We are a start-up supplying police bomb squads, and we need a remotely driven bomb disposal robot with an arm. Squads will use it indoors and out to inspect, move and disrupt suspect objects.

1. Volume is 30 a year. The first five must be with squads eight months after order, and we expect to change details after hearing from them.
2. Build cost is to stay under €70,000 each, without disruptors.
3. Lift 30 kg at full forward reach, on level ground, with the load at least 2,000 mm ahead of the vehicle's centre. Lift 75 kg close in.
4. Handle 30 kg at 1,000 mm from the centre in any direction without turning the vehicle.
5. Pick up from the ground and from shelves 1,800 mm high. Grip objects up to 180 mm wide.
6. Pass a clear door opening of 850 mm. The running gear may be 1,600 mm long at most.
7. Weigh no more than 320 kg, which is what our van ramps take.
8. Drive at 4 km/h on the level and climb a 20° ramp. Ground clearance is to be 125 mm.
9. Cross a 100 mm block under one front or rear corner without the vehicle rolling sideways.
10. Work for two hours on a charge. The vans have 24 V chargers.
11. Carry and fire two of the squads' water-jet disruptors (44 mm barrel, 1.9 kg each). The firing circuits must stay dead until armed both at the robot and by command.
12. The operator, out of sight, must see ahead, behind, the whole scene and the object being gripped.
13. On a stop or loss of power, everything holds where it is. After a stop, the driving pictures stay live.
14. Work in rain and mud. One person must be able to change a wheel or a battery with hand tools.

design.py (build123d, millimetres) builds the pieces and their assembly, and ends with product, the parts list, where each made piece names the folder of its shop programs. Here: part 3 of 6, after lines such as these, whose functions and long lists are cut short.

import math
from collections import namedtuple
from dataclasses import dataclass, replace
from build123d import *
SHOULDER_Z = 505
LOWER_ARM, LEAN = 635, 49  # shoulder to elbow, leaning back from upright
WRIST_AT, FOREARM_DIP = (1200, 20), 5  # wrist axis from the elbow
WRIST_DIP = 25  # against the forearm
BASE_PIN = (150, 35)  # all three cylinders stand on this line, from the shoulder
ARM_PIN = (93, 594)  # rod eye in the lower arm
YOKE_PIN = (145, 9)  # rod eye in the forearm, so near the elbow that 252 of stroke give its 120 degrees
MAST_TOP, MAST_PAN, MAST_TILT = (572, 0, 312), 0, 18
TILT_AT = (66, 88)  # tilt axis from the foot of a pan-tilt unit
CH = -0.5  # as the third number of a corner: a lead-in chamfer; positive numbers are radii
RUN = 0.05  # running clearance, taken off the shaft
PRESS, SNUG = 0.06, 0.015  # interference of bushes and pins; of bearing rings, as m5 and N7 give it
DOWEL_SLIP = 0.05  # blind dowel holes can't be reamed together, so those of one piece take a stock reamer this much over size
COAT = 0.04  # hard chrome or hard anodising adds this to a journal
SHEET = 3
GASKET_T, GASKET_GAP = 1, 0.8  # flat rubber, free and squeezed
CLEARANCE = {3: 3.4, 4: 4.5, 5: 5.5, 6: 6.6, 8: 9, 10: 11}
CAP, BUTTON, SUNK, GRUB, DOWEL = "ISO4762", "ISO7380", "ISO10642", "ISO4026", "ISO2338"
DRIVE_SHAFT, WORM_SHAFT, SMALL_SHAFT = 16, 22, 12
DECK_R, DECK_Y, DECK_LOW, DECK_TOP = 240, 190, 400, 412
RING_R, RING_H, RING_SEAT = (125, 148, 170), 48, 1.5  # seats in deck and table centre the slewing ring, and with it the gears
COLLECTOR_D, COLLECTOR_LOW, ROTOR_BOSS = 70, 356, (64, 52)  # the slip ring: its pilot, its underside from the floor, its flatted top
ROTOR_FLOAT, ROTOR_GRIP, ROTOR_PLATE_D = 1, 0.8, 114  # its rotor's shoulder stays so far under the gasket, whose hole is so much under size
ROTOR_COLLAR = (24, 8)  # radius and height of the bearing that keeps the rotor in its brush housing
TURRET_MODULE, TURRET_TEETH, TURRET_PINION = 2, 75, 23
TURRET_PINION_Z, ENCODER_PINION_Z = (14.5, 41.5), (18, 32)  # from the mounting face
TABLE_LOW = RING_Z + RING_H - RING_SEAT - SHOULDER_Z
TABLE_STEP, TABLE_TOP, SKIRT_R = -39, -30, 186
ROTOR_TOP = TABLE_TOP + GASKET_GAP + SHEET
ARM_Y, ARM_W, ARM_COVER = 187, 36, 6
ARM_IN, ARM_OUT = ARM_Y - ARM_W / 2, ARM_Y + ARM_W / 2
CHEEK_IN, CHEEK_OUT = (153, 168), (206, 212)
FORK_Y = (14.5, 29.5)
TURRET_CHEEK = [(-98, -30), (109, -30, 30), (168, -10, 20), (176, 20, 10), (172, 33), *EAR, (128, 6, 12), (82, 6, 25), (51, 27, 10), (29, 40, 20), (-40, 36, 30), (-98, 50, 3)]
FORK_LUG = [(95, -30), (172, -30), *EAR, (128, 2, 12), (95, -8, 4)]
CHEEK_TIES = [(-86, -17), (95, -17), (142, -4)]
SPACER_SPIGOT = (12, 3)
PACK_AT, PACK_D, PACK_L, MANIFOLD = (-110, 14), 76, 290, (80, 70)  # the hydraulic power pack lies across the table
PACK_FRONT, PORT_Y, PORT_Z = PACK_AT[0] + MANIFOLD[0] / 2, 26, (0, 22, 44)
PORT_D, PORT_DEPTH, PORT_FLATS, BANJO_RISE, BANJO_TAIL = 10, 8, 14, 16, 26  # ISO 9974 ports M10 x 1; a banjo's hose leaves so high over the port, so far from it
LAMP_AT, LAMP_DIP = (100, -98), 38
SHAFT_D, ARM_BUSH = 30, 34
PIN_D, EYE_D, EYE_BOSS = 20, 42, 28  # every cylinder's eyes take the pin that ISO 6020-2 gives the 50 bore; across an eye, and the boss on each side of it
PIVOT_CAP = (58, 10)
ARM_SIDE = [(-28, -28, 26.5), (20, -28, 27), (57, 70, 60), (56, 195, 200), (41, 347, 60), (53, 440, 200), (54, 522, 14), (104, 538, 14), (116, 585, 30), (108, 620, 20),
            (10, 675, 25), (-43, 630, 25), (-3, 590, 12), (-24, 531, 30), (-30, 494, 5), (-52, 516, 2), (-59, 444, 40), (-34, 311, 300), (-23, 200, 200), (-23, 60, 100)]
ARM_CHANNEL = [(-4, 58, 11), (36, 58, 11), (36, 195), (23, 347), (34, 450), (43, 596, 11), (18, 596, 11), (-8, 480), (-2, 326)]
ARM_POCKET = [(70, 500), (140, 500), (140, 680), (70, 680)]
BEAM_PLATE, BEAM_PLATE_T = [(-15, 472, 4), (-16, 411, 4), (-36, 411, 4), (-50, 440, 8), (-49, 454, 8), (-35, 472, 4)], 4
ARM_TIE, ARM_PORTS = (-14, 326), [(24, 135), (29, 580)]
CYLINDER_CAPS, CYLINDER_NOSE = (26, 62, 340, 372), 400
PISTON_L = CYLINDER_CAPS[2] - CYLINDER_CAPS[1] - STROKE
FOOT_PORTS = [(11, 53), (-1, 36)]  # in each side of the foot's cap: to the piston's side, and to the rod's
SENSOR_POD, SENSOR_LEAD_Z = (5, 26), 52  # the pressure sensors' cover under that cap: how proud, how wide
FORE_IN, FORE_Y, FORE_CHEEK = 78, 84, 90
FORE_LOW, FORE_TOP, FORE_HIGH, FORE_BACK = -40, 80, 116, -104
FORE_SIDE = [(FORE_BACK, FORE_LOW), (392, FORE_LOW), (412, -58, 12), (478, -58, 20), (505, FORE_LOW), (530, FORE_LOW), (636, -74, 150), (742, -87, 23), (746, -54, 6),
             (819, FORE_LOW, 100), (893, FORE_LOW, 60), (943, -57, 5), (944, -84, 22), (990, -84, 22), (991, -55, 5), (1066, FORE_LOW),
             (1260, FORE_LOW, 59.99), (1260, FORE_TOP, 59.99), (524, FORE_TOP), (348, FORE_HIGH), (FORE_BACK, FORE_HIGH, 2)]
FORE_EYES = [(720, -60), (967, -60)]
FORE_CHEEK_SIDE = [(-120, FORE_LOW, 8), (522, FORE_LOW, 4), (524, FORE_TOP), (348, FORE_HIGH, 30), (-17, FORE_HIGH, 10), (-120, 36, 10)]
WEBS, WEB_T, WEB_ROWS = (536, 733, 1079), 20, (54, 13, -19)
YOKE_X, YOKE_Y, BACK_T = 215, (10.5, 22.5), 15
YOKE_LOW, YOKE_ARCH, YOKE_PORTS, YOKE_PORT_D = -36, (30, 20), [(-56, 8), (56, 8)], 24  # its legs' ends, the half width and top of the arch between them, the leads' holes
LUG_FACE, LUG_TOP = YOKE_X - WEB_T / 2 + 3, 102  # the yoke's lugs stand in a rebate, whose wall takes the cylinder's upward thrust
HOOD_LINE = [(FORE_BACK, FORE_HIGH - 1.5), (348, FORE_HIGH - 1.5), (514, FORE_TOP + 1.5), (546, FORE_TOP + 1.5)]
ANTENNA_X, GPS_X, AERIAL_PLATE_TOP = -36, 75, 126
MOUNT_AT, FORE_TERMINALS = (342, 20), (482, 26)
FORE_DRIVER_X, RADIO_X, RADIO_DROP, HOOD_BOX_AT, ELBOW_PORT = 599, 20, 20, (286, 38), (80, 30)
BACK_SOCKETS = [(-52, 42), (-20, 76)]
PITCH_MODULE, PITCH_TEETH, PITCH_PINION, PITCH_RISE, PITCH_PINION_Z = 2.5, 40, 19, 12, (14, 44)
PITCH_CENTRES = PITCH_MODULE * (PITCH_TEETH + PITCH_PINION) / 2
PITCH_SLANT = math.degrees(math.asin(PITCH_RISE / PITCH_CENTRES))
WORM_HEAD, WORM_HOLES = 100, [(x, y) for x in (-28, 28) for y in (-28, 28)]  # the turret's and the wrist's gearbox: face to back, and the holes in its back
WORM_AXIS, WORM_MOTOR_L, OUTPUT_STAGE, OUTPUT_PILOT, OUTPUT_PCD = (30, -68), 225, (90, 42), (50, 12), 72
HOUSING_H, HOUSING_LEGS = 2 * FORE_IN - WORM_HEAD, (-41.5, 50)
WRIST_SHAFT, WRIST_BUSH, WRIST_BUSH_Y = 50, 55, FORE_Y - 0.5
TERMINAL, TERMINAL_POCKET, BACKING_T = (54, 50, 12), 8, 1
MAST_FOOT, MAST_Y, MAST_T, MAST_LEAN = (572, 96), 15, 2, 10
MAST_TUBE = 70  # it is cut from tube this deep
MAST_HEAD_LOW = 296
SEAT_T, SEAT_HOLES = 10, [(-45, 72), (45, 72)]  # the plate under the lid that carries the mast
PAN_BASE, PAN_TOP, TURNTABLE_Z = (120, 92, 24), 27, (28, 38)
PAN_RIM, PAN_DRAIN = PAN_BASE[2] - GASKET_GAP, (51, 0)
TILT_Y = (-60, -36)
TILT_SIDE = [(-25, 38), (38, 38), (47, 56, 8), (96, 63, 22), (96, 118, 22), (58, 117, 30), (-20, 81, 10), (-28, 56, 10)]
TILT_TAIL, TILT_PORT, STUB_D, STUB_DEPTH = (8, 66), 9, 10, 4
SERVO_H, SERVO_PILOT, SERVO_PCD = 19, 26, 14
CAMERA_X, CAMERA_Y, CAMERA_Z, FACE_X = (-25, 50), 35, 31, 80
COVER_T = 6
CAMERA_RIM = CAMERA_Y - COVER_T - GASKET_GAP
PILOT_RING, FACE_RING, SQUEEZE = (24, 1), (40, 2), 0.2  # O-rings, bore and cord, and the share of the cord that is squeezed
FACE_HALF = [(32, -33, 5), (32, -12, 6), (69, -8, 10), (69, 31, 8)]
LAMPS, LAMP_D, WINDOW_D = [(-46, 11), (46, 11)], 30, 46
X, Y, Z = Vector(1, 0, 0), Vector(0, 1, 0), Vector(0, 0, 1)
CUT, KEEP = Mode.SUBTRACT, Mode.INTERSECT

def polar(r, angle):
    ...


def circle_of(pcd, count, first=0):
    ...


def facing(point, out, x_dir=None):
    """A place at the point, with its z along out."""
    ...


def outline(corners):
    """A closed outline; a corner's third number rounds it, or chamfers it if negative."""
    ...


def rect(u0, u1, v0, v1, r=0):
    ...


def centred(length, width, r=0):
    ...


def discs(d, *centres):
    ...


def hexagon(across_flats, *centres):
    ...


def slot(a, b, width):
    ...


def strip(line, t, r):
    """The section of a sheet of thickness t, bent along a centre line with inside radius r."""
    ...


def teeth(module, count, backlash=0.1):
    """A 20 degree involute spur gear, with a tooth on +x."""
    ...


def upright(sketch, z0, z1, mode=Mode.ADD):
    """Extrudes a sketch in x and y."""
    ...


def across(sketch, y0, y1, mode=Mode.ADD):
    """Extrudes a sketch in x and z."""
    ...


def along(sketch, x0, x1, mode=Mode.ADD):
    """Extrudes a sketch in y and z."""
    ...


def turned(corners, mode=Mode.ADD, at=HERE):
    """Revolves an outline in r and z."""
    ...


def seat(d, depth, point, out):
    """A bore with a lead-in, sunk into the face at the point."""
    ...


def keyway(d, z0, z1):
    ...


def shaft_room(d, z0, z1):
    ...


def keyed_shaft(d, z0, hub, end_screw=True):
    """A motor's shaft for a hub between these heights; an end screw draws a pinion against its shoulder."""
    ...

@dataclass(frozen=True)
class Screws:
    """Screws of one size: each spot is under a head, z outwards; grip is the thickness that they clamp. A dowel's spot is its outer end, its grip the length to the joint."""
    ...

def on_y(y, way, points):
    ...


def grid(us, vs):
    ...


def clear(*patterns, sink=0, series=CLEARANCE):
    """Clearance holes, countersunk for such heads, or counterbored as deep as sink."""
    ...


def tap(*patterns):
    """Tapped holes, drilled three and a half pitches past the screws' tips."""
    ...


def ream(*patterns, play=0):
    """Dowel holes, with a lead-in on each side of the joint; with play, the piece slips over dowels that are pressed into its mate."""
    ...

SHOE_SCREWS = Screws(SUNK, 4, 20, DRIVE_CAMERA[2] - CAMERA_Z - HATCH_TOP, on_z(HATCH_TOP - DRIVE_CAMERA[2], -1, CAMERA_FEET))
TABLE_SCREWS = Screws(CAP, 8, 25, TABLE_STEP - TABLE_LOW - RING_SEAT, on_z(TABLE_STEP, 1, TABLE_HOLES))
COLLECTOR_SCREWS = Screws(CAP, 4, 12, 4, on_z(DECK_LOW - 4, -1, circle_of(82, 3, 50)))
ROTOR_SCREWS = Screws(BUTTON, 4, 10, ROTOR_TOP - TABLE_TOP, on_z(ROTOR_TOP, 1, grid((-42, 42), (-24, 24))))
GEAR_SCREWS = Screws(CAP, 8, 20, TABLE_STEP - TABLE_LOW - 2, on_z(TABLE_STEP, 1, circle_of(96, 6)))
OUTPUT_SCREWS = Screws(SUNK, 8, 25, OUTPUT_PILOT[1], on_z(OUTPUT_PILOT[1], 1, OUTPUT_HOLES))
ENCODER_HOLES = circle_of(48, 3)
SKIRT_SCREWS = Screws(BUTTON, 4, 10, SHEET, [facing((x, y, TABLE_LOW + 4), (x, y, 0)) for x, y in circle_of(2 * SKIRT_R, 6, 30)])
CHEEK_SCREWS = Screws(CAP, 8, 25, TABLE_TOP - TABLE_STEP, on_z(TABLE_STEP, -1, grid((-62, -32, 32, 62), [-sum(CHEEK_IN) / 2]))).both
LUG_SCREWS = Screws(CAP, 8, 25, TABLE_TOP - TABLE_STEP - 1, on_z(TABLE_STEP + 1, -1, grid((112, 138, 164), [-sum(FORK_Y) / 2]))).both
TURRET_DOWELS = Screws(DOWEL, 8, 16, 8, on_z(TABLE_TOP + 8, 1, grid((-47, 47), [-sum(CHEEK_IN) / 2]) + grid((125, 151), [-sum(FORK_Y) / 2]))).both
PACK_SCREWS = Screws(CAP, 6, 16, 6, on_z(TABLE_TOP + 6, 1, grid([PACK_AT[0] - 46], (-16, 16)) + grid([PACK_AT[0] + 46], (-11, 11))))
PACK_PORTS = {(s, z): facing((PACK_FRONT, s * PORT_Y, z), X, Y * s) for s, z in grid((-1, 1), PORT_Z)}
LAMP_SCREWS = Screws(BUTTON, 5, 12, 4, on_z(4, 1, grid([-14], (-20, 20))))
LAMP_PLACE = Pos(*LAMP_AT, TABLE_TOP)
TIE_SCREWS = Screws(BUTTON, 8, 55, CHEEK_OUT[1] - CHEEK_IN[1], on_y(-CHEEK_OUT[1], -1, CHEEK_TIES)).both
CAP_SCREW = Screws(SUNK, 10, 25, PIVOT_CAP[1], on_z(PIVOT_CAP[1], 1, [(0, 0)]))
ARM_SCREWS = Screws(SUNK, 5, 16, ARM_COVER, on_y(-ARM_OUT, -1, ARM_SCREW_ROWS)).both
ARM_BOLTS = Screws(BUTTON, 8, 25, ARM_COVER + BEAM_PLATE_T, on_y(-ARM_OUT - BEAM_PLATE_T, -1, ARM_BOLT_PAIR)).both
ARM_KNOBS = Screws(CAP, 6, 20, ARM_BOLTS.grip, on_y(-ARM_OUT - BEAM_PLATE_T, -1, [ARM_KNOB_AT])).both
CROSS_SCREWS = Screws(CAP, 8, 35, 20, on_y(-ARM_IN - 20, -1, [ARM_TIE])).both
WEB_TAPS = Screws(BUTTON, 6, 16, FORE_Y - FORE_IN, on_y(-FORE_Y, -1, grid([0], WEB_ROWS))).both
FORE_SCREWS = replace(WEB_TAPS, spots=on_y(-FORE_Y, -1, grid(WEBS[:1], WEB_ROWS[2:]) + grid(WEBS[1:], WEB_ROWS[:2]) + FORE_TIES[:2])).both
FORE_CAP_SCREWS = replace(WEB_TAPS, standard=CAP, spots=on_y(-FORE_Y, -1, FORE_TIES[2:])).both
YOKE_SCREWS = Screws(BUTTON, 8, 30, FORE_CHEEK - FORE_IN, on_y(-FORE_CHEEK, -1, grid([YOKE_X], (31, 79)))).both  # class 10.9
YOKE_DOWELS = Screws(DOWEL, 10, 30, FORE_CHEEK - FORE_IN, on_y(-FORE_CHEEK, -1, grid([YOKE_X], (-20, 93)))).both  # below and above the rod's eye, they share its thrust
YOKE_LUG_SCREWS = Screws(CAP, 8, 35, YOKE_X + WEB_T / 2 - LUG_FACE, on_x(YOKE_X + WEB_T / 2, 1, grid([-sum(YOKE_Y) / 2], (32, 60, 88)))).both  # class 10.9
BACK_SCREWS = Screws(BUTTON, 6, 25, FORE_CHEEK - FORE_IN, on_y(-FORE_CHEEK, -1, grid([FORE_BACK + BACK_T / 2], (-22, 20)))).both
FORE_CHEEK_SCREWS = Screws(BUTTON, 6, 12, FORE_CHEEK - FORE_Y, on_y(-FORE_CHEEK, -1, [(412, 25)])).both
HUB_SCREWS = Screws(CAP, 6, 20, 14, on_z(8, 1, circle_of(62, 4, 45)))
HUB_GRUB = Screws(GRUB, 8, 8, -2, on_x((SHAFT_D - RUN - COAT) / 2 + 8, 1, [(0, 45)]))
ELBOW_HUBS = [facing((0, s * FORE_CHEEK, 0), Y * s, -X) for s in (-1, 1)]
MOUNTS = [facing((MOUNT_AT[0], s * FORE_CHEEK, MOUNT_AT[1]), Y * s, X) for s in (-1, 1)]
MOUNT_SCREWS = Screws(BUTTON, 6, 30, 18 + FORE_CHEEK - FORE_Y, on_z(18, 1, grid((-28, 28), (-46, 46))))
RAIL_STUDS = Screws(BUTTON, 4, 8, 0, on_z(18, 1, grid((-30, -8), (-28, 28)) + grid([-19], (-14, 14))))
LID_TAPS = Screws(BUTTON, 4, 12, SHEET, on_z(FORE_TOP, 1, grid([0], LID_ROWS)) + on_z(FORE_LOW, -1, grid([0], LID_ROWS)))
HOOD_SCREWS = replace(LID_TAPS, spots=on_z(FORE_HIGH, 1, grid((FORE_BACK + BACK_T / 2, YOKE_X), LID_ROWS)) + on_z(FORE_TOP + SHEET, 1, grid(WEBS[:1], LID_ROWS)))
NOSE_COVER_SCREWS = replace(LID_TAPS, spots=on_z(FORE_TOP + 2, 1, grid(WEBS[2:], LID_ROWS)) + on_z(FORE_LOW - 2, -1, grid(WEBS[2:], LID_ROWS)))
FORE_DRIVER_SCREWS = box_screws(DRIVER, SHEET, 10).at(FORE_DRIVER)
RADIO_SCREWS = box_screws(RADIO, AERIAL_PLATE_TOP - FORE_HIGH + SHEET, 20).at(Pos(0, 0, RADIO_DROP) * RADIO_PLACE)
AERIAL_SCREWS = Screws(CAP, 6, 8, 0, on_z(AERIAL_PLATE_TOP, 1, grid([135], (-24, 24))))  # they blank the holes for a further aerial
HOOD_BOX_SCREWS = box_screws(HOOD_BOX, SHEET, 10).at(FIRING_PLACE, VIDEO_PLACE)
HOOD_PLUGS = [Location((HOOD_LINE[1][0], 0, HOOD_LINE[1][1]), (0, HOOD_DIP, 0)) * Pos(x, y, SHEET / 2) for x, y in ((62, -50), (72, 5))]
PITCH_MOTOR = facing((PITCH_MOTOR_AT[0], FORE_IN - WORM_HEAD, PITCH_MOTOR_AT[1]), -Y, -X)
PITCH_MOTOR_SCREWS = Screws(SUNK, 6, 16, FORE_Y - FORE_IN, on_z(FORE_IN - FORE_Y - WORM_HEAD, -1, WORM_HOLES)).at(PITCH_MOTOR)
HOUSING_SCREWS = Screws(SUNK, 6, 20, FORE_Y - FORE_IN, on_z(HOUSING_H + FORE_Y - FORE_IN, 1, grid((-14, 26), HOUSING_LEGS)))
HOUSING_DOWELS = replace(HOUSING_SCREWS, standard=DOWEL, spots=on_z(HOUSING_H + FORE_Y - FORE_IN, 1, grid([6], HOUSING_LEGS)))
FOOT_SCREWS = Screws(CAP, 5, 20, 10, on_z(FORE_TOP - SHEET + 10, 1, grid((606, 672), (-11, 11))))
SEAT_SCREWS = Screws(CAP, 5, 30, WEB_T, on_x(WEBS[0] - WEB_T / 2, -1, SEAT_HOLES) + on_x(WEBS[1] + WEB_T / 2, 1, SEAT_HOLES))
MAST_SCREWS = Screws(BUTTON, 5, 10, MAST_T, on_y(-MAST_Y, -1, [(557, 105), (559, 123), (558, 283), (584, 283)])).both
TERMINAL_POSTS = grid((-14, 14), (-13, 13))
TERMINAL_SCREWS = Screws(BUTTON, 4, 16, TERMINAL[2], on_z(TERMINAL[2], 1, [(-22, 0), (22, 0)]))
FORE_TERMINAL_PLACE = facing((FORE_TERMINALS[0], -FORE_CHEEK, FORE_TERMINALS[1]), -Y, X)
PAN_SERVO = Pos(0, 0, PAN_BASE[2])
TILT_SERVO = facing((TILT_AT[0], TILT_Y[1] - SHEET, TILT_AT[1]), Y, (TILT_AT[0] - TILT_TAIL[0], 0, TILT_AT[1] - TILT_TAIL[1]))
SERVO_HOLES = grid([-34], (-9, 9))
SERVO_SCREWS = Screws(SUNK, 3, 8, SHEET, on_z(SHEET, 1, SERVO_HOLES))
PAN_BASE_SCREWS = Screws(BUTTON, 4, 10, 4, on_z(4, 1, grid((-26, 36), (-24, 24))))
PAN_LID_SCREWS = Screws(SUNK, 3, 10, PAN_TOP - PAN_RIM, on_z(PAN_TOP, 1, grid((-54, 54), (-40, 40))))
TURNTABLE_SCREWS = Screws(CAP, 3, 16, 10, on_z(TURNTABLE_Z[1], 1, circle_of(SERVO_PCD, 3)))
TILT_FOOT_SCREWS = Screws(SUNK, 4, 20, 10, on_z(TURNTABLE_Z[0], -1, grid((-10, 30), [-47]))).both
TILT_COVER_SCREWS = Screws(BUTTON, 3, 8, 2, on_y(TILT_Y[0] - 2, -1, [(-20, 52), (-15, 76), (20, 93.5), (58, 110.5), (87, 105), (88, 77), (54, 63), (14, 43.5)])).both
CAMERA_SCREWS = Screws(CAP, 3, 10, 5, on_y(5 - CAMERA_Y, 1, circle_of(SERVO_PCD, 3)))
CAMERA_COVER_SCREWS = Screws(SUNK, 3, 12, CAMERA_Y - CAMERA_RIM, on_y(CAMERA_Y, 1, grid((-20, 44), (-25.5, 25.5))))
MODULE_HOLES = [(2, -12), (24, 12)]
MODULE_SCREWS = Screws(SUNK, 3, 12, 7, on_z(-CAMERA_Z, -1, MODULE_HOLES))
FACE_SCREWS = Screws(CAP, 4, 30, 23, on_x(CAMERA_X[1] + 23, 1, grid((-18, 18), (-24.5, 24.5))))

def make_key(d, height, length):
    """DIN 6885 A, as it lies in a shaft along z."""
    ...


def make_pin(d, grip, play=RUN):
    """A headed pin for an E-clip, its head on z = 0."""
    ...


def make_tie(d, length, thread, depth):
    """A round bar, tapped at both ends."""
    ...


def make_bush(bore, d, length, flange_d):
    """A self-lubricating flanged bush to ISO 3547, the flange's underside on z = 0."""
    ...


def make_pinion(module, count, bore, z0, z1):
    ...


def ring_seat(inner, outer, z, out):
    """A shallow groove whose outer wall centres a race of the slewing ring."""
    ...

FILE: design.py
def make_encoder():
    with BuildPart() as encoder:
        turned([(0, -45), (29, -45, 3), (29, 0), ((36 - RUN) / 2, 0), ((36 - RUN) / 2, 10), (0, 10)])
        shaft_room(SMALL_SHAFT, -10, 10)
        upright(discs(4, *ENCODER_HOLES), -11, 0, CUT)
    return encoder.part


def make_encoder_shaft():
    with BuildPart() as shaft:
        keyed_shaft(SMALL_SHAFT, -10, ENCODER_PINION_Z)
    return shaft.part


def make_turret_pinion():
    return make_pinion(TURRET_MODULE, TURRET_PINION, WORM_SHAFT, *TURRET_PINION_Z)


def make_encoder_pinion():
    return make_pinion(TURRET_MODULE, TURRET_PINION, SMALL_SHAFT, *ENCODER_PINION_Z)


TURRET_GEAR_Z = (TABLE_LOW - 41, TABLE_LOW - 17)


def make_turret_gear():
    with BuildPart() as gear:
        upright(teeth(TURRET_MODULE, TURRET_TEETH), *TURRET_GEAR_Z)
        turned([(0, TURRET_GEAR_Z[1]), ((120 - RUN) / 2, TURRET_GEAR_Z[1]), ((120 - RUN) / 2, TABLE_LOW + 2, CH), (0, TABLE_LOW + 2)])
        seat(72, 50, (0, 0, TURRET_GEAR_Z[0]), -Z)
        tap(GEAR_SCREWS)
    return gear.part


def make_turret_table():
    with BuildPart() as table:
        upright(discs(2 * (SKIRT_R - SHEET) - 0.4), TABLE_LOW, TABLE_STEP)
        with BuildSketch(Plane.XY.offset(TABLE_STEP)) as top:
            Circle(SKIRT_R)
            add(rect(-98, 109, -CHEEK_IN[1], CHEEK_IN[1]))
            fillet([v for v in top.vertices() if abs(v.Y) > 1 and math.hypot(v.X, v.Y) < SKIRT_R + 1], 9)
        extrude(amount=TABLE_TOP - TABLE_STEP)
        seat(72, 20, (0, 0, TABLE_TOP), Z)
        seat(120, 2, (0, 0, TABLE_LOW), -Z)
        ring_seat(*RING_R[:2], TABLE_LOW, -Z)
        clear(TABLE_SCREWS, GEAR_SCREWS, CHEEK_SCREWS, LUG_SCREWS, sink=10)
        tap(SKIRT_SCREWS, ROTOR_SCREWS, PACK_SCREWS, LAMP_SCREWS.at(LAMP_PLACE))
        ream(TURRET_DOWELS)
    return table.part


def make_collector():
    """The turret slip ring's brush housing, flanged under the deck."""
    pilot, bore, floor = (COLLECTOR_D - RUN) / 2, 20 + RUN, COLLECTOR_LOW + 6
    race, race_top = ROTOR_COLLAR[0] + RUN, floor + ROTOR_COLLAR[1] + RUN
    with BuildPart() as ring:
        turned([(0, COLLECTOR_LOW), (33, COLLECTOR_LOW, 2), (33, DECK_LOW - 4), (47, DECK_LOW - 4), (47, DECK_LOW), (pilot, DECK_LOW), (pilot, DECK_LOW + 6, CH),
                (bore, DECK_LOW + 6), (bore, race_top), (race, race_top), (race, floor), (0, floor)])
        clear(COLLECTOR_SCREWS)
    return ring.part


def rotor_boss(play):
    d, flats = ROTOR_BOSS
    return discs(d + play) & centred(2 * d, flats + play)


def make_collector_rotor():
    low, neck, r = COLLECTOR_LOW + 6 - SHOULDER_Z, DECK_LOW + 8 - SHOULDER_Z, COLLECTOR_D / 2 - 1
    shoulder, (collar, collar_h) = TABLE_TOP - ROTOR_FLOAT, ROTOR_COLLAR
    with BuildPart() as rotor:
        turned([(0, low), (collar, low), (collar, low + collar_h), (20, low + collar_h), (20, neck), (r, neck), (r, shoulder, CH), (0, shoulder)])
        upright(rotor_boss(0), shoulder, ROTOR_TOP)
    return rotor.part


def make_rotor_gasket():
    """Clamped under the rotor plate, its free edge grips the rotor and keeps rain out of the gears' well."""
    with BuildPart() as gasket:
        upright(discs(ROTOR_PLATE_D) - rotor_boss(-ROTOR_GRIP), TABLE_TOP, TABLE_TOP + GASKET_T)
        clear(ROTOR_SCREWS)
    return gasket.part


def make_rotor_plate():
    """Turns the slip ring's rotor by its flats, and covers the table's bore."""
    with BuildPart() as plate:
        upright(discs(ROTOR_PLATE_D), ROTOR_TOP - SHEET, ROTOR_TOP)
        upright(rotor_boss(0.8), ROTOR_TOP - SHEET, ROTOR_TOP, CUT)
        clear(ROTOR_SCREWS)
    return plate.part


SKIRT_Z = (DECK_TOP + 2 - SHOULDER_Z, TABLE_STEP)


def make_skirt():
    with BuildPart() as skirt:
        upright(discs(2 * SKIRT_R), *SKIRT_Z)
        upright(discs(2 * (SKIRT_R - SHEET)), *SKIRT_Z, CUT)
        clear(SKIRT_SCREWS)
    return skirt.part


def make_inner_cheek():
    with BuildPart() as cheek:
        across(outline(TURRET_CHEEK), -CHEEK_IN[1], -CHEEK_IN[0])
        seat(SHAFT_D, 15, (0, -CHEEK_IN[1], 0), -Y)
        for y, out in zip(CHEEK_IN, (Y, -Y)):
            seat(PIN_D, 15, (BASE_PIN[0], -y, BASE_PIN[1]), out)
        tap(CHEEK_SCREWS, TIE_SCREWS)
        for spot in on_y(-CHEEK_IN[1], -1, CHEEK_TIES) + on_y(-CHEEK_IN[0], 1, CHEEK_TIES):
            seat(*SPACER_SPIGOT, spot.position, spot.z_axis.direction)
        ream(TURRET_DOWELS, play=DOWEL_SLIP)
    return cheek.part


def make_outer_cheek():
    with BuildPart() as cheek:
        across(outline(TURRET_CHEEK), -CHEEK_OUT[1], -CHEEK_OUT[0])
        seat(SHAFT_D, 6, (0, -CHEEK_OUT[1], 0), -Y)
        for y, out in zip(CHEEK_OUT, (Y, -Y)):
            seat(PIN_D, 6, (BASE_PIN[0], -y, BASE_PIN[1]), out)
        clear(TIE_SCREWS)
    return cheek.part

def make_cheek_spacer():
    """Its spigot stands in the inner cheek."""
    bore, spigot, tip, length = CLEARANCE[8] / 2, (SPACER_SPIGOT[0] - RUN) / 2, 0.2 - SPACER_SPIGOT[1], CHEEK_OUT[0] - CHEEK_IN[1]
    with BuildPart() as spacer:
        turned([(bore, tip), (spigot, tip, CH), (spigot, 0), (10, 0, CH), (10, length, CH), (bore, length, CH)])
    return spacer.part


def make_fork_lug():
    with BuildPart() as lug:
        across(outline(FORK_LUG), -FORK_Y[1], -FORK_Y[0])
        seat(PIN_D, 15, (BASE_PIN[0], -FORK_Y[1], BASE_PIN[1]), -Y)
        tap(LUG_SCREWS)
        ream(TURRET_DOWELS, play=DOWEL_SLIP)
    return lug.part


LAMP_BARREL = Location((10, 0, 78), (0, 90 + LAMP_DIP, 0))


def make_work_lamp():
    with BuildPart() as lamp:
        upright(outline([(-21, -27, 6), (-8, -27, 6), (10, -8, 6), (10, 8, 6), (-8, 27, 6), (-21, 27, 6)]), 0, LAMP_SCREWS.grip)
        clear(LAMP_SCREWS)
        upright(discs(14), 0, 80)
        turned([(0, -22), (13, -22, 4), (13, 40), (17, 48), (17, 122, 2), (14, 122), (14, 118), (0, 118)], at=LAMP_BARREL)
    return lamp.part


def ports(*spots):
    with Locations(*spots):
        Cylinder(PORT_D / 2, PORT_DEPTH + 1, align=(Align.CENTER, Align.CENTER, Align.MAX), mode=CUT)


def make_power_pack():
    """Motor and sealed tank either side of a manifold with the pump, two proportional valves behind and six ports in front."""
    (x, z), (depth, width), r = PACK_AT, MANIFOLD, PACK_D / 2
    with BuildPart() as pack:
        upright(rect(x - 52, x + 52, -width / 2, width / 2, 4), TABLE_TOP, TABLE_TOP + PACK_SCREWS.grip)
        across(rect(PACK_FRONT - depth, PACK_FRONT, TABLE_TOP, z + r + 2), -width / 2, width / 2)
        turned([(0, -PACK_L / 2), (r - 1, -PACK_L / 2, 6), (r - 1, PACK_L / 2, 6), (0, PACK_L / 2)], at=facing((x, 0, z), Y))
        along(discs(20, *grid([0], (z - 14, z + 14))), PACK_FRONT - depth - 34, x)
        ports(*PACK_PORTS.values())
        clear(PACK_SCREWS)
    return pack.part


# ================================================================ Lower arm and cylinders
def make_shoulder_shaft():
    return make_tie(SHAFT_D - RUN, 2 * CHEEK_OUT[1], 10, 22)


def make_elbow_shaft():
    return make_tie(SHAFT_D - RUN - COAT, 2 * CHEEK_OUT[0], 10, 22)


def make_pivot_cap():
    d, t = PIVOT_CAP
    with BuildPart() as cap:
        turned([(0, 0), (d / 2, 0, CH), (d / 2, t, -2.5), (0, t)])
        clear(CAP_SCREW)
    return cap.part


def make_arm_bush():
    return make_bush(SHAFT_D, ARM_BUSH, 37, 42)


def make_right_beam():
    """A milled beam: a cable channel under its cover, and a pocket for the rod eye."""
    face = ARM_COVER - ARM_OUT
    with BuildPart() as beam:
        across(outline(ARM_SIDE), face, -ARM_IN)
        across(outline(ARM_CHANNEL), face, -ARM_IN - 6, CUT)
        across(outline(ARM_POCKET), face, -ARM_IN - 6, CUT)
        for z in (0, LOWER_ARM):
            across(discs(43, (0, z)), -ARM_IN - 1.2, -ARM_IN, CUT)
            seat(ARM_BUSH, ARM_W, (0, -ARM_IN - 1.2, z), Y)
        seat(PIN_D, 6, (ARM_PIN[0], -ARM_IN - 6, ARM_PIN[1]), -Y)
        across(discs(20, *ARM_PORTS), face, -ARM_IN, CUT)
        clear(CROSS_SCREWS, sink=10)
        tap(ARM_SCREWS, ARM_BOLTS, ARM_KNOBS)
    return beam.part


def make_right_beam_cover():
    with BuildPart() as cover:
        across(outline(ARM_SIDE), -ARM_OUT, ARM_COVER - ARM_OUT)
        across(discs(ARM_BUSH + 0.6, (0, 0), (0, LOWER_ARM)), -ARM_OUT, -ARM_IN, CUT)
        seat(PIN_D, ARM_COVER, (ARM_PIN[0], -ARM_OUT, ARM_PIN[1]), -Y)
        clear(ARM_SCREWS, ARM_BOLTS, ARM_KNOBS)
    return cover.part


def other_hand(piece):
    with BuildPart() as part:
        mirror(piece, Plane.XZ)
    return part.part


def make_left_beam():
    return other_hand(make_right_beam())


def make_left_beam_cover():
    return other_hand(make_right_beam_cover())


def make_beam_plate():
    """A wear plate under the knob that a line or a sling is hung on."""
    with BuildPart() as plate:
        across(outline(BEAM_PLATE), -ARM_OUT - BEAM_PLATE_T, -ARM_OUT)
        clear(ARM_BOLTS, ARM_KNOBS)
    return plate.part


def make_cross_bar():
    return make_tie(20, 2 * ARM_IN, 8, 21)


BASE_GRIP, YOKE_GRIP = CHEEK_OUT[1] - CHEEK_IN[0], 2 * YOKE_Y[1]


def make_base_pin():
    return make_pin(PIN_D, BASE_GRIP)


def make_arm_pin():
    return make_pin(PIN_D, ARM_W)


def make_yoke_pin():
    return make_pin(PIN_D, YOKE_GRIP)


def sensor_line(size):
    return 12 - size / 2, -size / 2 - 5


def foot_port(ram, side, k, slant=0):
    """A port in that side of the foot's cap; its x points along the hose."""
    x, z = FOOT_PORTS[k]
    return facing((x, side * ram.size / 2, z), Y * side, X.rotate(Axis.Y, slant))


def make_cylinder(ram):
    """A ribbed profile between two caps, with its stroke sensor alongside; z runs from the foot's pin.

    The foot's cap has both ports on either side, their load-holding valves, and behind those valves a pressure sensor for each chamber.
    """
    size, half, rod, eye, (z0, z1, z2, z3), (proud, pod) = ram.size, ram.size / 2, ram.rod / 2, EYE_D / 2, CYLINDER_CAPS, SENSOR_POD
    bolts = grid((9 - half, half - 9), (9 - half, half - 9))
    recesses = [facing((x, y, (z2 + z3) / 2), (x, y, 0), Z) for x, y in circle_of(size, 4)] + [facing((half, 0, (z0 + z1) / 2), X, Z)]
    with BuildPart() as cylinder:
        across(outline([(-eye, -eye, eye - 0.1), (eye, -eye, eye - 0.1), (eye + 2, z0), (-eye - 2, z0)]), -11, 11)
        across(discs(EYE_BOSS), -ram.foot / 2, ram.foot / 2)
        across(discs(PIN_D), -ram.foot / 2, ram.foot / 2, CUT)
        for a, b in ((z0, z1), (z2, z3)):
            upright(centred(size, size, 7), a, b)
        with Locations(*(recess * Pos(0, 0, -1.5) for recess in recesses)):  # each has a sunk screw plug
            Box(18, size - 36, 3, mode=CUT)
            Cylinder(5, 3)
        extrude([(Plane(recess) * hexagon(4)).face() for recess in recesses], -3, mode=CUT)
        upright(centred(size - 9, size - 9), z1, z2)
        upright(discs(size - 2), z1, z2)
        upright(discs(17, *bolts), z1, z2)
        upright(hexagon(9, *bolts), z3, z3 + 5)
        upright(hexagon(9, *bolts), z0 - 4, z0)
        turned([(0, z3), (rod + 9, z3), (rod + 9, z3 + 14, -1), (rod + 5, z3 + 14), (rod + 5, CYLINDER_NOSE, -2), (0, CYLINDER_NOSE)])
        upright(discs(ram.bore), z1, z2, CUT)
        upright(discs(ram.rod + 2 * RUN), z2, CYLINDER_NOSE, CUT)
        turned([(0, 30), (7.5, 30, 2), (7.5, 70), (5.5, 74), (5.5, 245), (8, 245), (8, 259), (5.5, 259), (5.5, z3 - 6, 2), (0, z3 - 6)], at=Pos(*sensor_line(size), 0))
        along(rect(-pod / 2, pod / 2, z0 + 3, z1 - 3, 4), -half - proud, -half)
        ports(*(foot_port(ram, side, k) for side, k in grid((-1, 1), (0, 1))))
    return cylinder.part


def rod_length(ram):
    """From the eye to the piston's far face, which lies on the foot's cap when the cylinder is shut."""
    return ram.shut - CYLINDER_CAPS[1]


def make_rod(ram):
    """With its piston, and the rod end whose eye is the origin."""
    r, piston, tail = ram.rod / 2, ram.bore / 2 - RUN, -rod_length(ram)
    with BuildPart() as rod:
        turned([(0, tail), (piston, tail, CH), (piston, tail + PISTON_L, CH), (r, tail + PISTON_L), (r, -62), (11.5, -62), (11.5, -54), (9.5, -54), (9.5, -30), (7, -12), (0, -12)])
        across(discs(EYE_D), -8, 8)
        across(discs(EYE_BOSS), -10, 10)
        across(discs(PIN_D), -10, 10, CUT)
    return rod.part


# ================================================================ Forearm
def forearm_plate(side):
    y0, y1 = sorted((side * FORE_IN, side * FORE_Y))
    with BuildPart() as plate:
        across(outline(FORE_SIDE), y0, y1)
        across(discs(17, *FORE_EYES), y0, y1, CUT)
        across(rect(55, 185, -15, 90, 20), y0, y1, CUT)  # lightens it under the cheek
        across(discs(26, FORE_TERMINALS), y0, y1, CUT)
        seat(40, 6, (0, side * FORE_Y, 0), Y * side)
        across(discs(64, WRIST_AT), *sorted((side * WRIST_BUSH_Y, side * FORE_Y)), CUT)
        seat(WRIST_BUSH, 6, (WRIST_AT[0], side * WRIST_BUSH_Y, WRIST_AT[1]), Y * side)
        clear(FORE_SCREWS, FORE_CAP_SCREWS, YOKE_SCREWS, BACK_SCREWS, PITCH_MOTOR_SCREWS, HOUSING_SCREWS.at(PITCH_MOTOR))
        ream(YOKE_DOWELS, HOUSING_DOWELS.at(PITCH_MOTOR))
        tap(HUB_SCREWS.at(*ELBOW_HUBS), FORE_CHEEK_SCREWS, MOUNT_SCREWS.at(*MOUNTS))
    return plate.part


def make_right_forearm_plate():
    return forearm_plate(-1)


def make_left_forearm_plate():
    return forearm_plate(1)


def forearm_cheek(side):
    y0, y1 = sorted((side * FORE_Y, side * FORE_CHEEK))
    with BuildPart() as cheek:
        across(outline(FORE_CHEEK_SIDE), y0, y1)
        across(discs(40.6), y0, y1, CUT)
        across(discs(20, ELBOW_PORT), y0, y1, CUT)
        clear(YOKE_SCREWS, BACK_SCREWS, FORE_CHEEK_SCREWS, HUB_SCREWS.at(*ELBOW_HUBS), MOUNT_SCREWS.at(*MOUNTS))
        ream(replace(YOKE_DOWELS, grip=0))
        if side < 0:
            across(discs(20, FORE_TERMINALS), y0, y1, CUT)
            tap(TERMINAL_SCREWS.at(FORE_TERMINAL_PLACE))
    return cheek.part


def make_right_forearm_cheek():
    return forearm_cheek(-1)


def make_left_forearm_cheek():
    return forearm_cheek(1)


def make_elbow_hub():
    reach, spigot = CHEEK_IN[1] - FORE_CHEEK - 0.5, (40 - RUN) / 2
    with BuildPart() as hub:
        turned([(SHAFT_D / 2, -12, CH), (spigot, -12, CH), (spigot, 0), (38, 0, CH), (38, 8, CH), (24, 8), (24, reach, CH), (SHAFT_D / 2, reach, CH)])
        clear(HUB_SCREWS)
        tap(HUB_GRUB)
    return hub.part


def make_forearm_web():
    with BuildPart() as web:
        along(rect(-FORE_IN, FORE_IN, FORE_LOW + SHEET, FORE_TOP - SHEET), -WEB_T / 2, WEB_T / 2)
        along(rect(-67, 67, -28, 64, 10), -WEB_T / 2, WEB_T / 2, CUT)
        along(discs(CLEARANCE[5], *SEAT_HOLES), -WEB_T / 2, WEB_T / 2, CUT)
        tap(WEB_TAPS, LID_TAPS)
    return web.part


def make_mast_seat():
    with BuildPart() as plate:
        upright(rect(WEBS[0] + WEB_T / 2, WEBS[1] - WEB_T / 2, -55, 55, 2), FORE_TOP - SHEET - SEAT_T, FORE_TOP - SHEET)
        tap(SEAT_SCREWS, FOOT_SCREWS)
    return plate.part


def make_forearm_tie():
    return make_tie(16, 2 * FORE_IN, 6, 15)


def make_forearm_back():
    with BuildPart() as wall:
        along(rect(-FORE_IN, FORE_IN, FORE_LOW, FORE_HIGH - SHEET), FORE_BACK, FORE_BACK + BACK_T)
        along(discs(16, *BACK_SOCKETS), FORE_BACK, FORE_BACK + BACK_T, CUT)
        tap(BACK_SCREWS, HOOD_SCREWS)
    return wall.part


def make_yoke():
    """Its legs reach down the side plates, either side of the elbow cylinder's rod."""
    x0, x1, (half, crown) = YOKE_X - WEB_T / 2, YOKE_X + WEB_T / 2, YOKE_ARCH
    with BuildPart() as yoke:
        along(rect(-FORE_IN, FORE_IN, YOKE_LOW, FORE_HIGH - SHEET), x0, x1)
        along(rect(-half, half, 2 * YOKE_LOW, crown, 7), x0, x1, CUT)
        along(rect(-half, half, 0, LUG_TOP, 7), x0, LUG_FACE, CUT)
        along(discs(YOKE_PORT_D, *YOKE_PORTS), x0, x1, CUT)
        clear(YOKE_LUG_SCREWS)
        tap(YOKE_SCREWS, HOOD_SCREWS)
        ream(YOKE_DOWELS)
    return yoke.part


def make_yoke_lug():
    x, z = YOKE_PIN
    with BuildPart() as lug:
        across(outline([(LUG_FACE, 20), (LUG_FACE, LUG_TOP), (180, LUG_TOP, 6), (x - 27, z, EYE_D / 2), (x - 7, z - 29, EYE_D / 2)]), -YOKE_Y[1], -YOKE_Y[0])
        seat(PIN_D, 12, (x, -YOKE_Y[1], z), -Y)
        tap(YOKE_LUG_SCREWS)
    return lug.part


def forearm_sheet():
    return rect(WEBS[0] - WEB_T / 2, WEBS[2] + WEB_T / 2, 0.3 - FORE_IN, FORE_IN - 0.3, 1)


def make_forearm_lid():
    with BuildPart() as lid:
        upright(forearm_sheet(), FORE_TOP - SHEET, FORE_TOP)
        clear(LID_TAPS.at(*(Pos(x, 0, 0) for x in WEBS)), FOOT_SCREWS)
    return lid.part


def make_forearm_floor():
    with BuildPart() as floor:
        upright(forearm_sheet(), FORE_LOW, FORE_LOW + SHEET)
        clear(LID_TAPS.at(*(Pos(x, 0, 0) for x in WEBS)), FORE_DRIVER_SCREWS)
    return floor.part


def make_forearm_hood():
    with BuildPart() as hood:
        across(strip(HOOD_LINE, SHEET, 4), 0.3 - FORE_IN, FORE_IN - 0.3)
        upright(discs(14, (ANTENNA_X, 0), (GPS_X, 0)), FORE_HIGH - SHEET, FORE_HIGH, CUT)
        with Locations(*HOOD_PLUGS):
            Cylinder(6.25, 8, mode=CUT)
        clear(HOOD_SCREWS, RADIO_SCREWS, HOOD_BOX_SCREWS)
    return hood.part


NOSE_R = (FORE_TOP - FORE_LOW) / 2
NOSE_LINE = [(WEBS[2] - 10, FORE_LOW - 1), (WRIST_AT[0] + NOSE_R + 1, FORE_LOW - 1), (WRIST_AT[0] + NOSE_R + 1, FORE_TOP + 1), (WEBS[2] - 10, FORE_TOP + 1)]
HARNESS_Y, SIGNALS_Y, HARNESS_Z = -12, 10, -4  # where the power harness, and beside it the camera and firing leads, pass into the wrist
NOSE_SLOTS = [((WRIST_AT[0] - 14, y), (WRIST_AT[0] + 2 * NOSE_R, y)) for y in (HARNESS_Y, SIGNALS_Y)]


def make_nose_cover():
    """Rolled round the forearm's end, over the pitch gears; the leads swing in its slots."""
    with BuildPart() as cover:
        across(slot((0, WRIST_AT[1]), WRIST_AT, 2 * NOSE_R + 4), -FORE_Y, FORE_Y)
        across(slot((0, WRIST_AT[1]), WRIST_AT, 2 * NOSE_R), -FORE_Y, FORE_Y, CUT)
        split(bisect_by=Plane.YZ.offset(NOSE_LINE[0][0]))
        for ends in NOSE_SLOTS:
            upright(slot(*ends, 12), FORE_LOW - 2, FORE_TOP + 2, CUT)
        clear(NOSE_COVER_SCREWS)
    return cover.part


def make_nose_lips():
    """They close those slots from inside, and part round the leads."""
    edges = HARNESS_Y - 13, SIGNALS_Y + 13
    with BuildPart() as lips:
        across(slot((0, WRIST_AT[1]), WRIST_AT, 2 * NOSE_R), *edges)
        across(slot((0, WRIST_AT[1]), WRIST_AT, 2 * NOSE_R - 2), *edges, CUT)
        split(bisect_by=Plane.YZ.offset(WRIST_AT[0] - 25))
        for ends, d in zip(NOSE_SLOTS, (7.4, 10.4)):
            upright(slot(*ends, 0.4), FORE_LOW, FORE_TOP, CUT)
            with Locations(Location((WRIST_AT[0], ends[0][1], WRIST_AT[1]), (0, 90 + WRIST_DIP, 0)) * Pos(-HARNESS_Z, 0, NOSE_R)):
                Cylinder(d / 2, 6, mode=CUT)
    return lips.part


def make_aerial_plate():
    with BuildPart() as plate:
        upright(rect(-62, 150, -40, 40, 10), FORE_HIGH, AERIAL_PLATE_TOP)
        chamfer(plate.faces().sort_by(Axis.Z)[-1].edges(), 2)
        upright(discs(12, (ANTENNA_X, 0), (GPS_X, 0)), FORE_HIGH, AERIAL_PLATE_TOP, CUT)
        clear(RADIO_SCREWS)
        tap(AERIAL_SCREWS)
    return plate.part


def make_antenna():
    with BuildPart() as antenna:
        turned([(0, -13), (6, -13), (6, 0), (16, 0), (16, 14, 3), (8, 36, 10), (8, 66), (6, 68), (6, 72), (7.5, 72, CH), (7.5, 90, CH), (6.5, 90), (6, 378, 4), (0, 378)])
    return antenna.part


def make_gps_receiver():
    with BuildPart() as puck:
        turned([(0, -13), (6, -13), (6, 0), (22, 0), (22, 5), (43, 7, 2), (43, 40, 16), (0, 42)])
    return puck.part


def make_socket(length):
    with BuildPart() as socket:
        turned([(0, -14), (8, -14), (8, 0), (12, 0), (12, 5), (10, 5), (10, length - 22), (12, length - 22), (12, length, 4), (0, length)])
    return socket.part


def make_elbow_plug():
    with BuildPart() as plug:
        turned([(0, -10), (6, -10), (6, 0), (10, 0), (10, 24, 5), (0, 24)])
        turned([(0, 0), (8, 0), (8, 16), (9.5, 16), (9.5, 32, 2), (5, 40), (0, 40)], at=facing((0, 0, 13), X))
    return plug.part


def make_accessory_mount():
    """A slotted shoe for a tool or a further camera."""
    with BuildPart() as mount:
        upright(centred(74, 110, 8), 0, 18)
        upright(rect(3, 19, -60, 60), 8, 18, CUT)
        upright(rect(10, 45, -8, 8), 8, 18, CUT)
        chamfer(mount.edges().group_by(Axis.Z)[-1], 1)
        clear(MOUNT_SCREWS)
        tap(RAIL_STUDS)
    return mount.part


def make_terminal_plate():
    """Carries the four posts of two firing circuits; the pocket behind has room for their nuts, and for the spills that the leads are soldered to."""
    with BuildPart() as plate:
        upright(centred(*TERMINAL[:2], 4), BACKING_T, TERMINAL[2])
        upright(centred(32, 26), 0, TERMINAL_POCKET, CUT)
        for left, right in zip(TERMINAL_POSTS[:2], TERMINAL_POSTS[2:]):
            upright(slot(left, right, 15), 0, TERMINAL_POCKET, CUT)
        upright(discs(CLEARANCE[5], *TERMINAL_POSTS), 0, TERMINAL[2], CUT)
        clear(TERMINAL_SCREWS)
    return plate.part


def make_terminal_backing():
    """It insulates that pocket from the arm."""
    with BuildPart() as backing:
        upright(centred(*TERMINAL[:2], 4), 0, BACKING_T)
        upright(discs(24), 0, BACKING_T, CUT)
        clear(TERMINAL_SCREWS)
    return backing.part


def make_post():
    stud = TERMINAL_POCKET - TERMINAL[2] - 3
    with BuildPart() as post:
        turned([(0, stud - 3), (1, stud - 3), (1, stud), (2.5, stud), (2.5, 0), (7, 0), (7, 4), (5, 5), (6.5, 7), (6, 19, 2), (0, 19)])
    return post.part


def make_pitch_housing():
    """It takes the gearbox's pilot and output face, and carries the tooth force round the pinion into the right plate."""
    wall = OUTPUT_PILOT[1]
    with BuildPart() as housing:
        upright(rect(-37, 37, -47.5, 58, 4), 0, HOUSING_H)
        upright(rect(-40, 40, -35.5, 35.5), wall, HOUSING_H, CUT)
        upright(discs(PITCH_MODULE * (PITCH_TEETH + 4), polar(PITCH_CENTRES, 180 - PITCH_SLANT)), wall, HOUSING_H, CUT)
        seat(*OUTPUT_PILOT, (0, 0, 0), -Z)
        clear(OUTPUT_SCREWS)
        tap(HOUSING_SCREWS)
        ream(HOUSING_DOWELS)
    return housing.part


def make_pitch_pinion():
    return make_pinion(PITCH_MODULE, PITCH_PINION, WORM_SHAFT, *PITCH_PINION_Z)


PITCH_GEAR_Y, PITCH_GEAR_W, PITCH_HUB = FORE_IN - WORM_HEAD - PITCH_PINION_Z[0], 30, 12
PITCH_GRUB = Screws(GRUB, 6, 8, -2, on_y((WRIST_SHAFT - RUN - COAT) / 2 + 8, 1, [(0, -PITCH_HUB / 2)]))


def make_pitch_gear():
    with BuildPart() as gear:
        upright(teeth(PITCH_MODULE, PITCH_TEETH), 0, PITCH_GEAR_W)
        turned([(0, 0), (34, 0), (34, -PITCH_HUB, CH), (0, -PITCH_HUB)])
        for z, out in ((PITCH_GEAR_W, Z), (-PITCH_HUB, -Z)):
            seat(WRIST_SHAFT, PITCH_GEAR_W, (0, 0, z), out)
        keyway(WRIST_SHAFT, -PITCH_HUB, PITCH_GEAR_W)
        tap(PITCH_GRUB)
    return gear.part


def make_wrist_bush():
    return make_bush(WRIST_SHAFT, WRIST_BUSH, 10, 63)


# ================================================================ Mast, pan-tilt units and cameras
MAST_PLACE = Location((MAST_FOOT[0], 0, MAST_FOOT[1]), (0, MAST_LEAN, 0))


def make_mast():
    """A tapering channel, open to the rear, with slots in all three faces; z runs up its front."""
    with BuildPart() as mast:
        upright(rect(-MAST_TUBE, 0, -MAST_Y, MAST_Y, 2 * MAST_T), -10, 210)
        upright(rect(MAST_T - MAST_TUBE, -MAST_T, MAST_T - MAST_Y, MAST_Y - MAST_T, MAST_T), -10, 210, CUT)
        across(outline([(1, 1), (-8, 1), (-27, -4, 2), (-62, 191, 3), (-8, 200), (1, 200)]), -MAST_Y, MAST_Y, KEEP)
        for z, x in ((45, -21), (102, -27), (155, -32)):
            across(slot((x, z - 9), (x - 1, z + 9), 13), -MAST_Y, MAST_Y, CUT)
            along(slot((0, z - 9), (0, z + 9), 12), -MAST_T, 0, CUT)
        clear(MAST_SCREWS.at(MAST_PLACE.inverse()))
    return mast.part


MAST_CABLE_X = 555


def make_cable_clip():
    """Stuck to the mast's inside, round the camera's lead."""
    wall = MAST_Y - MAST_T
    with BuildPart() as clip:
        across(centred(16, 16, 2), wall - 2, wall)
        upright(rect(-2, 2, 0, wall), -4, 4)
        upright(discs(8), -4, 4)
        upright(discs(5.1), -4, 4, CUT)
        upright(rect(-1.8, 1.8, -5, 0), -4, 4, CUT)
    return clip.part


def make_mast_foot():
    with BuildPart() as foot:
        upright(rect(547, 686, -25, 25, 5), FORE_TOP, MAST_FOOT[1])
        upright(rect(549, 566, MAST_T - MAST_Y, MAST_Y - MAST_T, 2), MAST_FOOT[1], 130)
        for x0, x1 in ((622, 644), (658, 680)):
            upright(rect(x0, x1, -19, 19, 5), MAST_FOOT[1], 102)
        clear(FOOT_SCREWS, sink=15)
        tap(MAST_SCREWS)
    return foot.part


def make_mast_head():
    with BuildPart() as head:
        upright(rect(533, 620, -32, 32, 6), MAST_HEAD_LOW, MAST_TOP[2])
        upright(rect(550, 594, MAST_T - MAST_Y, MAST_Y - MAST_T, 2), 274, MAST_HEAD_LOW)
        tap(MAST_SCREWS, PAN_BASE_SCREWS.at(Pos(MAST_TOP)))
    return head.part


PAN_PLUG = facing((18, -PAN_BASE[1] / 2, 13), -Y, -X)


def pan_room():
    return centred(PAN_BASE[0] - 12, PAN_BASE[1] - 12, 11)


def make_pan_base():
    """A weep hole at its front, the lower end, lets condensation out."""
    with BuildPart() as base:
        upright(centred(*PAN_BASE[:2], 4), 0, PAN_RIM)
        upright(pan_room(), 4, PAN_RIM, CUT)
        upright(discs(2.5, PAN_DRAIN), 0, 4, CUT)
        with Locations(PAN_PLUG):
            Cylinder(6, 14, mode=CUT)
        clear(PAN_BASE_SCREWS)
        tap(PAN_LID_SCREWS)
    return base.part


def make_pan_gasket():
    with BuildPart() as gasket:
        upright(centred(*PAN_BASE[:2], 4) - pan_room(), PAN_RIM, PAN_RIM + GASKET_T)
        clear(PAN_LID_SCREWS)
    return gasket.part


def make_pan_lid():
    with BuildPart() as lid:
        upright(centred(*PAN_BASE[:2], 4), PAN_BASE[2], PAN_TOP)
        seat(SERVO_PILOT, SHEET, PAN_SERVO.position, -Z)
        clear(PAN_LID_SCREWS, SERVO_SCREWS.at(PAN_SERVO))
    return lid.part


def make_servo():
    """Its pilot has a groove for an O-ring."""
    pilot, cord = (SERVO_PILOT - RUN) / 2, PILOT_RING[1]
    floor, low, high = SERVO_PILOT / 2 - (1 - SQUEEZE) * cord, SHEET / 2 - 0.7 * cord, SHEET / 2 + 0.7 * cord
    with BuildPart() as servo:
        upright(outline([(-41, -15, 3), (15, -15, 14.9), (15, 15, 14.9), (-41, 15, 3)]), -SERVO_H, 0)
        turned([(0, 0), (pilot, 0), (pilot, low), (floor, low), (floor, high), (pilot, high), (pilot, SHEET), (0, SHEET)])
        upright(discs(21 + 2 * RUN), -10, SHEET, CUT)
        upright(discs(3, *SERVO_HOLES), -8, 0, CUT)
    return servo.part


def make_servo_output():
    with BuildPart() as output:
        upright(discs(21), -10, SHEET + 1)
        upright(discs(3, *circle_of(SERVO_PCD, 3)), -4, SHEET + 1, CUT)
    return output.part


def make_pan_washer():
    """It takes a knock on the camera off the servo's bearing."""
    with BuildPart() as washer:
        upright(discs(68), 0, 0.8)
        upright(discs(21.5), 0, 0.8, CUT)
    return washer.part

def make_turntable():
    with BuildPart() as table:
        upright(outline([(-38, 0, 90), (-24, -TILT_Y[0], 3), (38, -TILT_Y[0], 3), (42, 0, 200), (38, TILT_Y[0], 3), (-24, TILT_Y[0], 3)]), *TURNTABLE_Z)
        upright(discs(5.5), *TURNTABLE_Z, CUT)
        clear(TURNTABLE_SCREWS, TILT_FOOT_SCREWS)
    return table.part


def tilt_housing(driven):
    with BuildPart() as housing:
        across(outline(TILT_SIDE), *TILT_Y)
        across(slot(TILT_TAIL, TILT_AT, 33), TILT_Y[0], TILT_Y[1] - SHEET, CUT)
        seat(SERVO_PILOT, SHEET, TILT_SERVO.position, -Y)
        tap(TILT_FOOT_SCREWS, TILT_COVER_SCREWS)
        if driven:
            across(discs(TILT_PORT, TILT_TAIL), *TILT_Y, CUT)
            clear(SERVO_SCREWS.at(TILT_SERVO))
    return housing.part


def make_tilt_housing():
    return tilt_housing(True)


def make_idler_housing():
    return other_hand(tilt_housing(False))


def make_tilt_stub():
    """Pressed into the idler housing; the camera's cover turns on it."""
    r, pin, tip = (SERVO_PILOT + PRESS) / 2, (STUB_D - RUN) / 2, CAMERA_Y + TILT_Y[1] - SHEET - STUB_DEPTH
    with BuildPart() as stub:
        turned([(0, 2), (15, 2, CH), (15, 0), (r, 0), (r, -SHEET - 0.8, CH), (pin, -SHEET - 0.8), (pin, tip, CH), (0, tip)])
    return stub.part


def make_tilt_cover():
    with BuildPart() as cover:
        across(outline(TILT_SIDE), TILT_Y[0] - 2, TILT_Y[0])
        clear(TILT_COVER_SCREWS)
    return cover.part


def camera_side():
    return rect(*CAMERA_X, -CAMERA_Z, CAMERA_Z, 4)


def camera_room():
    return rect(-19, 43, -24, 24, 11)


def camera_body(tilts):
    """Open to the left; it mounts by its right wall on a tilt servo, or by its floor on a shoe."""
    with BuildPart() as body:
        across(camera_side(), -CAMERA_Y, CAMERA_RIM)
        across(camera_room(), 5 - CAMERA_Y, CAMERA_Y, CUT)
        along(discs(24), 40, CAMERA_X[1], CUT)
        clear(MODULE_SCREWS)
        tap(CAMERA_COVER_SCREWS, FACE_SCREWS)
        if tilts:
            across(discs(5.5), -CAMERA_Y, 0, CUT)
            clear(CAMERA_SCREWS)
        else:
            along(discs(12), CAMERA_X[0], 0, CUT)
            tap(replace(SHOE_SCREWS, length=32))
    return body.part


def make_camera_body():
    return camera_body(True)


def make_driving_camera_body():
    return camera_body(False)


def make_camera_gasket():
    with BuildPart() as gasket:
        across(camera_side() - camera_room(), CAMERA_RIM, CAMERA_RIM + GASKET_T)
        clear(CAMERA_COVER_SCREWS)
    return gasket.part


def make_camera_cover():
    """The bore for the tilt stub is blind."""
    with BuildPart() as cover:
        across(camera_side(), CAMERA_Y - COVER_T, CAMERA_Y)
        seat(STUB_D, STUB_DEPTH + 0.5, (0, CAMERA_Y, 0), Y)
        clear(CAMERA_COVER_SCREWS)
    return cover.part


LAMP_WAYS = [facing((CAMERA_X[1] + 3, 0, 0), (0.29 * math.hypot(y, z), y, z)) for y, z in LAMPS]  # from the lens's bore to the foot of each lamp


def make_camera_face():
    """An O-ring round the lens's bore seals it to the body, and the lamps' leads stay inside that ring."""
    bore, cord = FACE_RING
    with BuildPart() as face:
        along(outline(FACE_HALF + [(-y, z, r) for y, z, r in FACE_HALF[::-1]]), CAMERA_X[1], FACE_X)
        chamfer(face.faces().sort_by(Axis.X)[-1].edges(), 1)
        seat(WINDOW_D, 12, (FACE_X, 0, 0), X)
        along(discs(36), CAMERA_X[1], FACE_X, CUT)
        for y, z in LAMPS:
            seat(LAMP_D, 20, (FACE_X, y, z), X)
        along(discs(bore + 2.8 * cord) - discs(bore), CAMERA_X[1], CAMERA_X[1] + (1 - SQUEEZE) * cord, CUT)
        for lead in LAMP_WAYS:
            extrude(Plane(lead) * discs(3.2), 40, mode=CUT)
        clear(FACE_SCREWS, sink=7)
    return face.part


def make_camera_module():
    with BuildPart() as module:
        across(rect(-8, 32, -24, 20), -20, 20)
        along(discs(16), 32, 42)
        upright(discs(3, *MODULE_HOLES), -24, -16, CUT)
    return module.part


def make_window():
    with BuildPart() as window:
        upright(discs(WINDOW_D - 0.2), 0, 3)
    return window.part


def make_lamp():
    with BuildPart() as lamp:
        turned([(0, 0), (LAMP_D / 2 - 0.1, 0), (LAMP_D / 2 - 0.1, 17), (12.5, 17), (5, 9), (4, 13, 2), (0, 13)])
    return lamp.part


# ================================================================ Wrist
WRIST_SHAFT_PLACE = facing((0, 0, 0), -Y, X) * Rot(0, 0, 180 - PITCH_SLANT + WRIST_DIP)  # the key, and a tooth of the gear, point at the pinion


def make_pitch_key():
    return make_key(WRIST_SHAFT, 9, 36)


PITCH_KEY = Pos(0, 0, (PITCH_GEAR_W - PITCH_HUB) / 2 - PITCH_GEAR_Y)
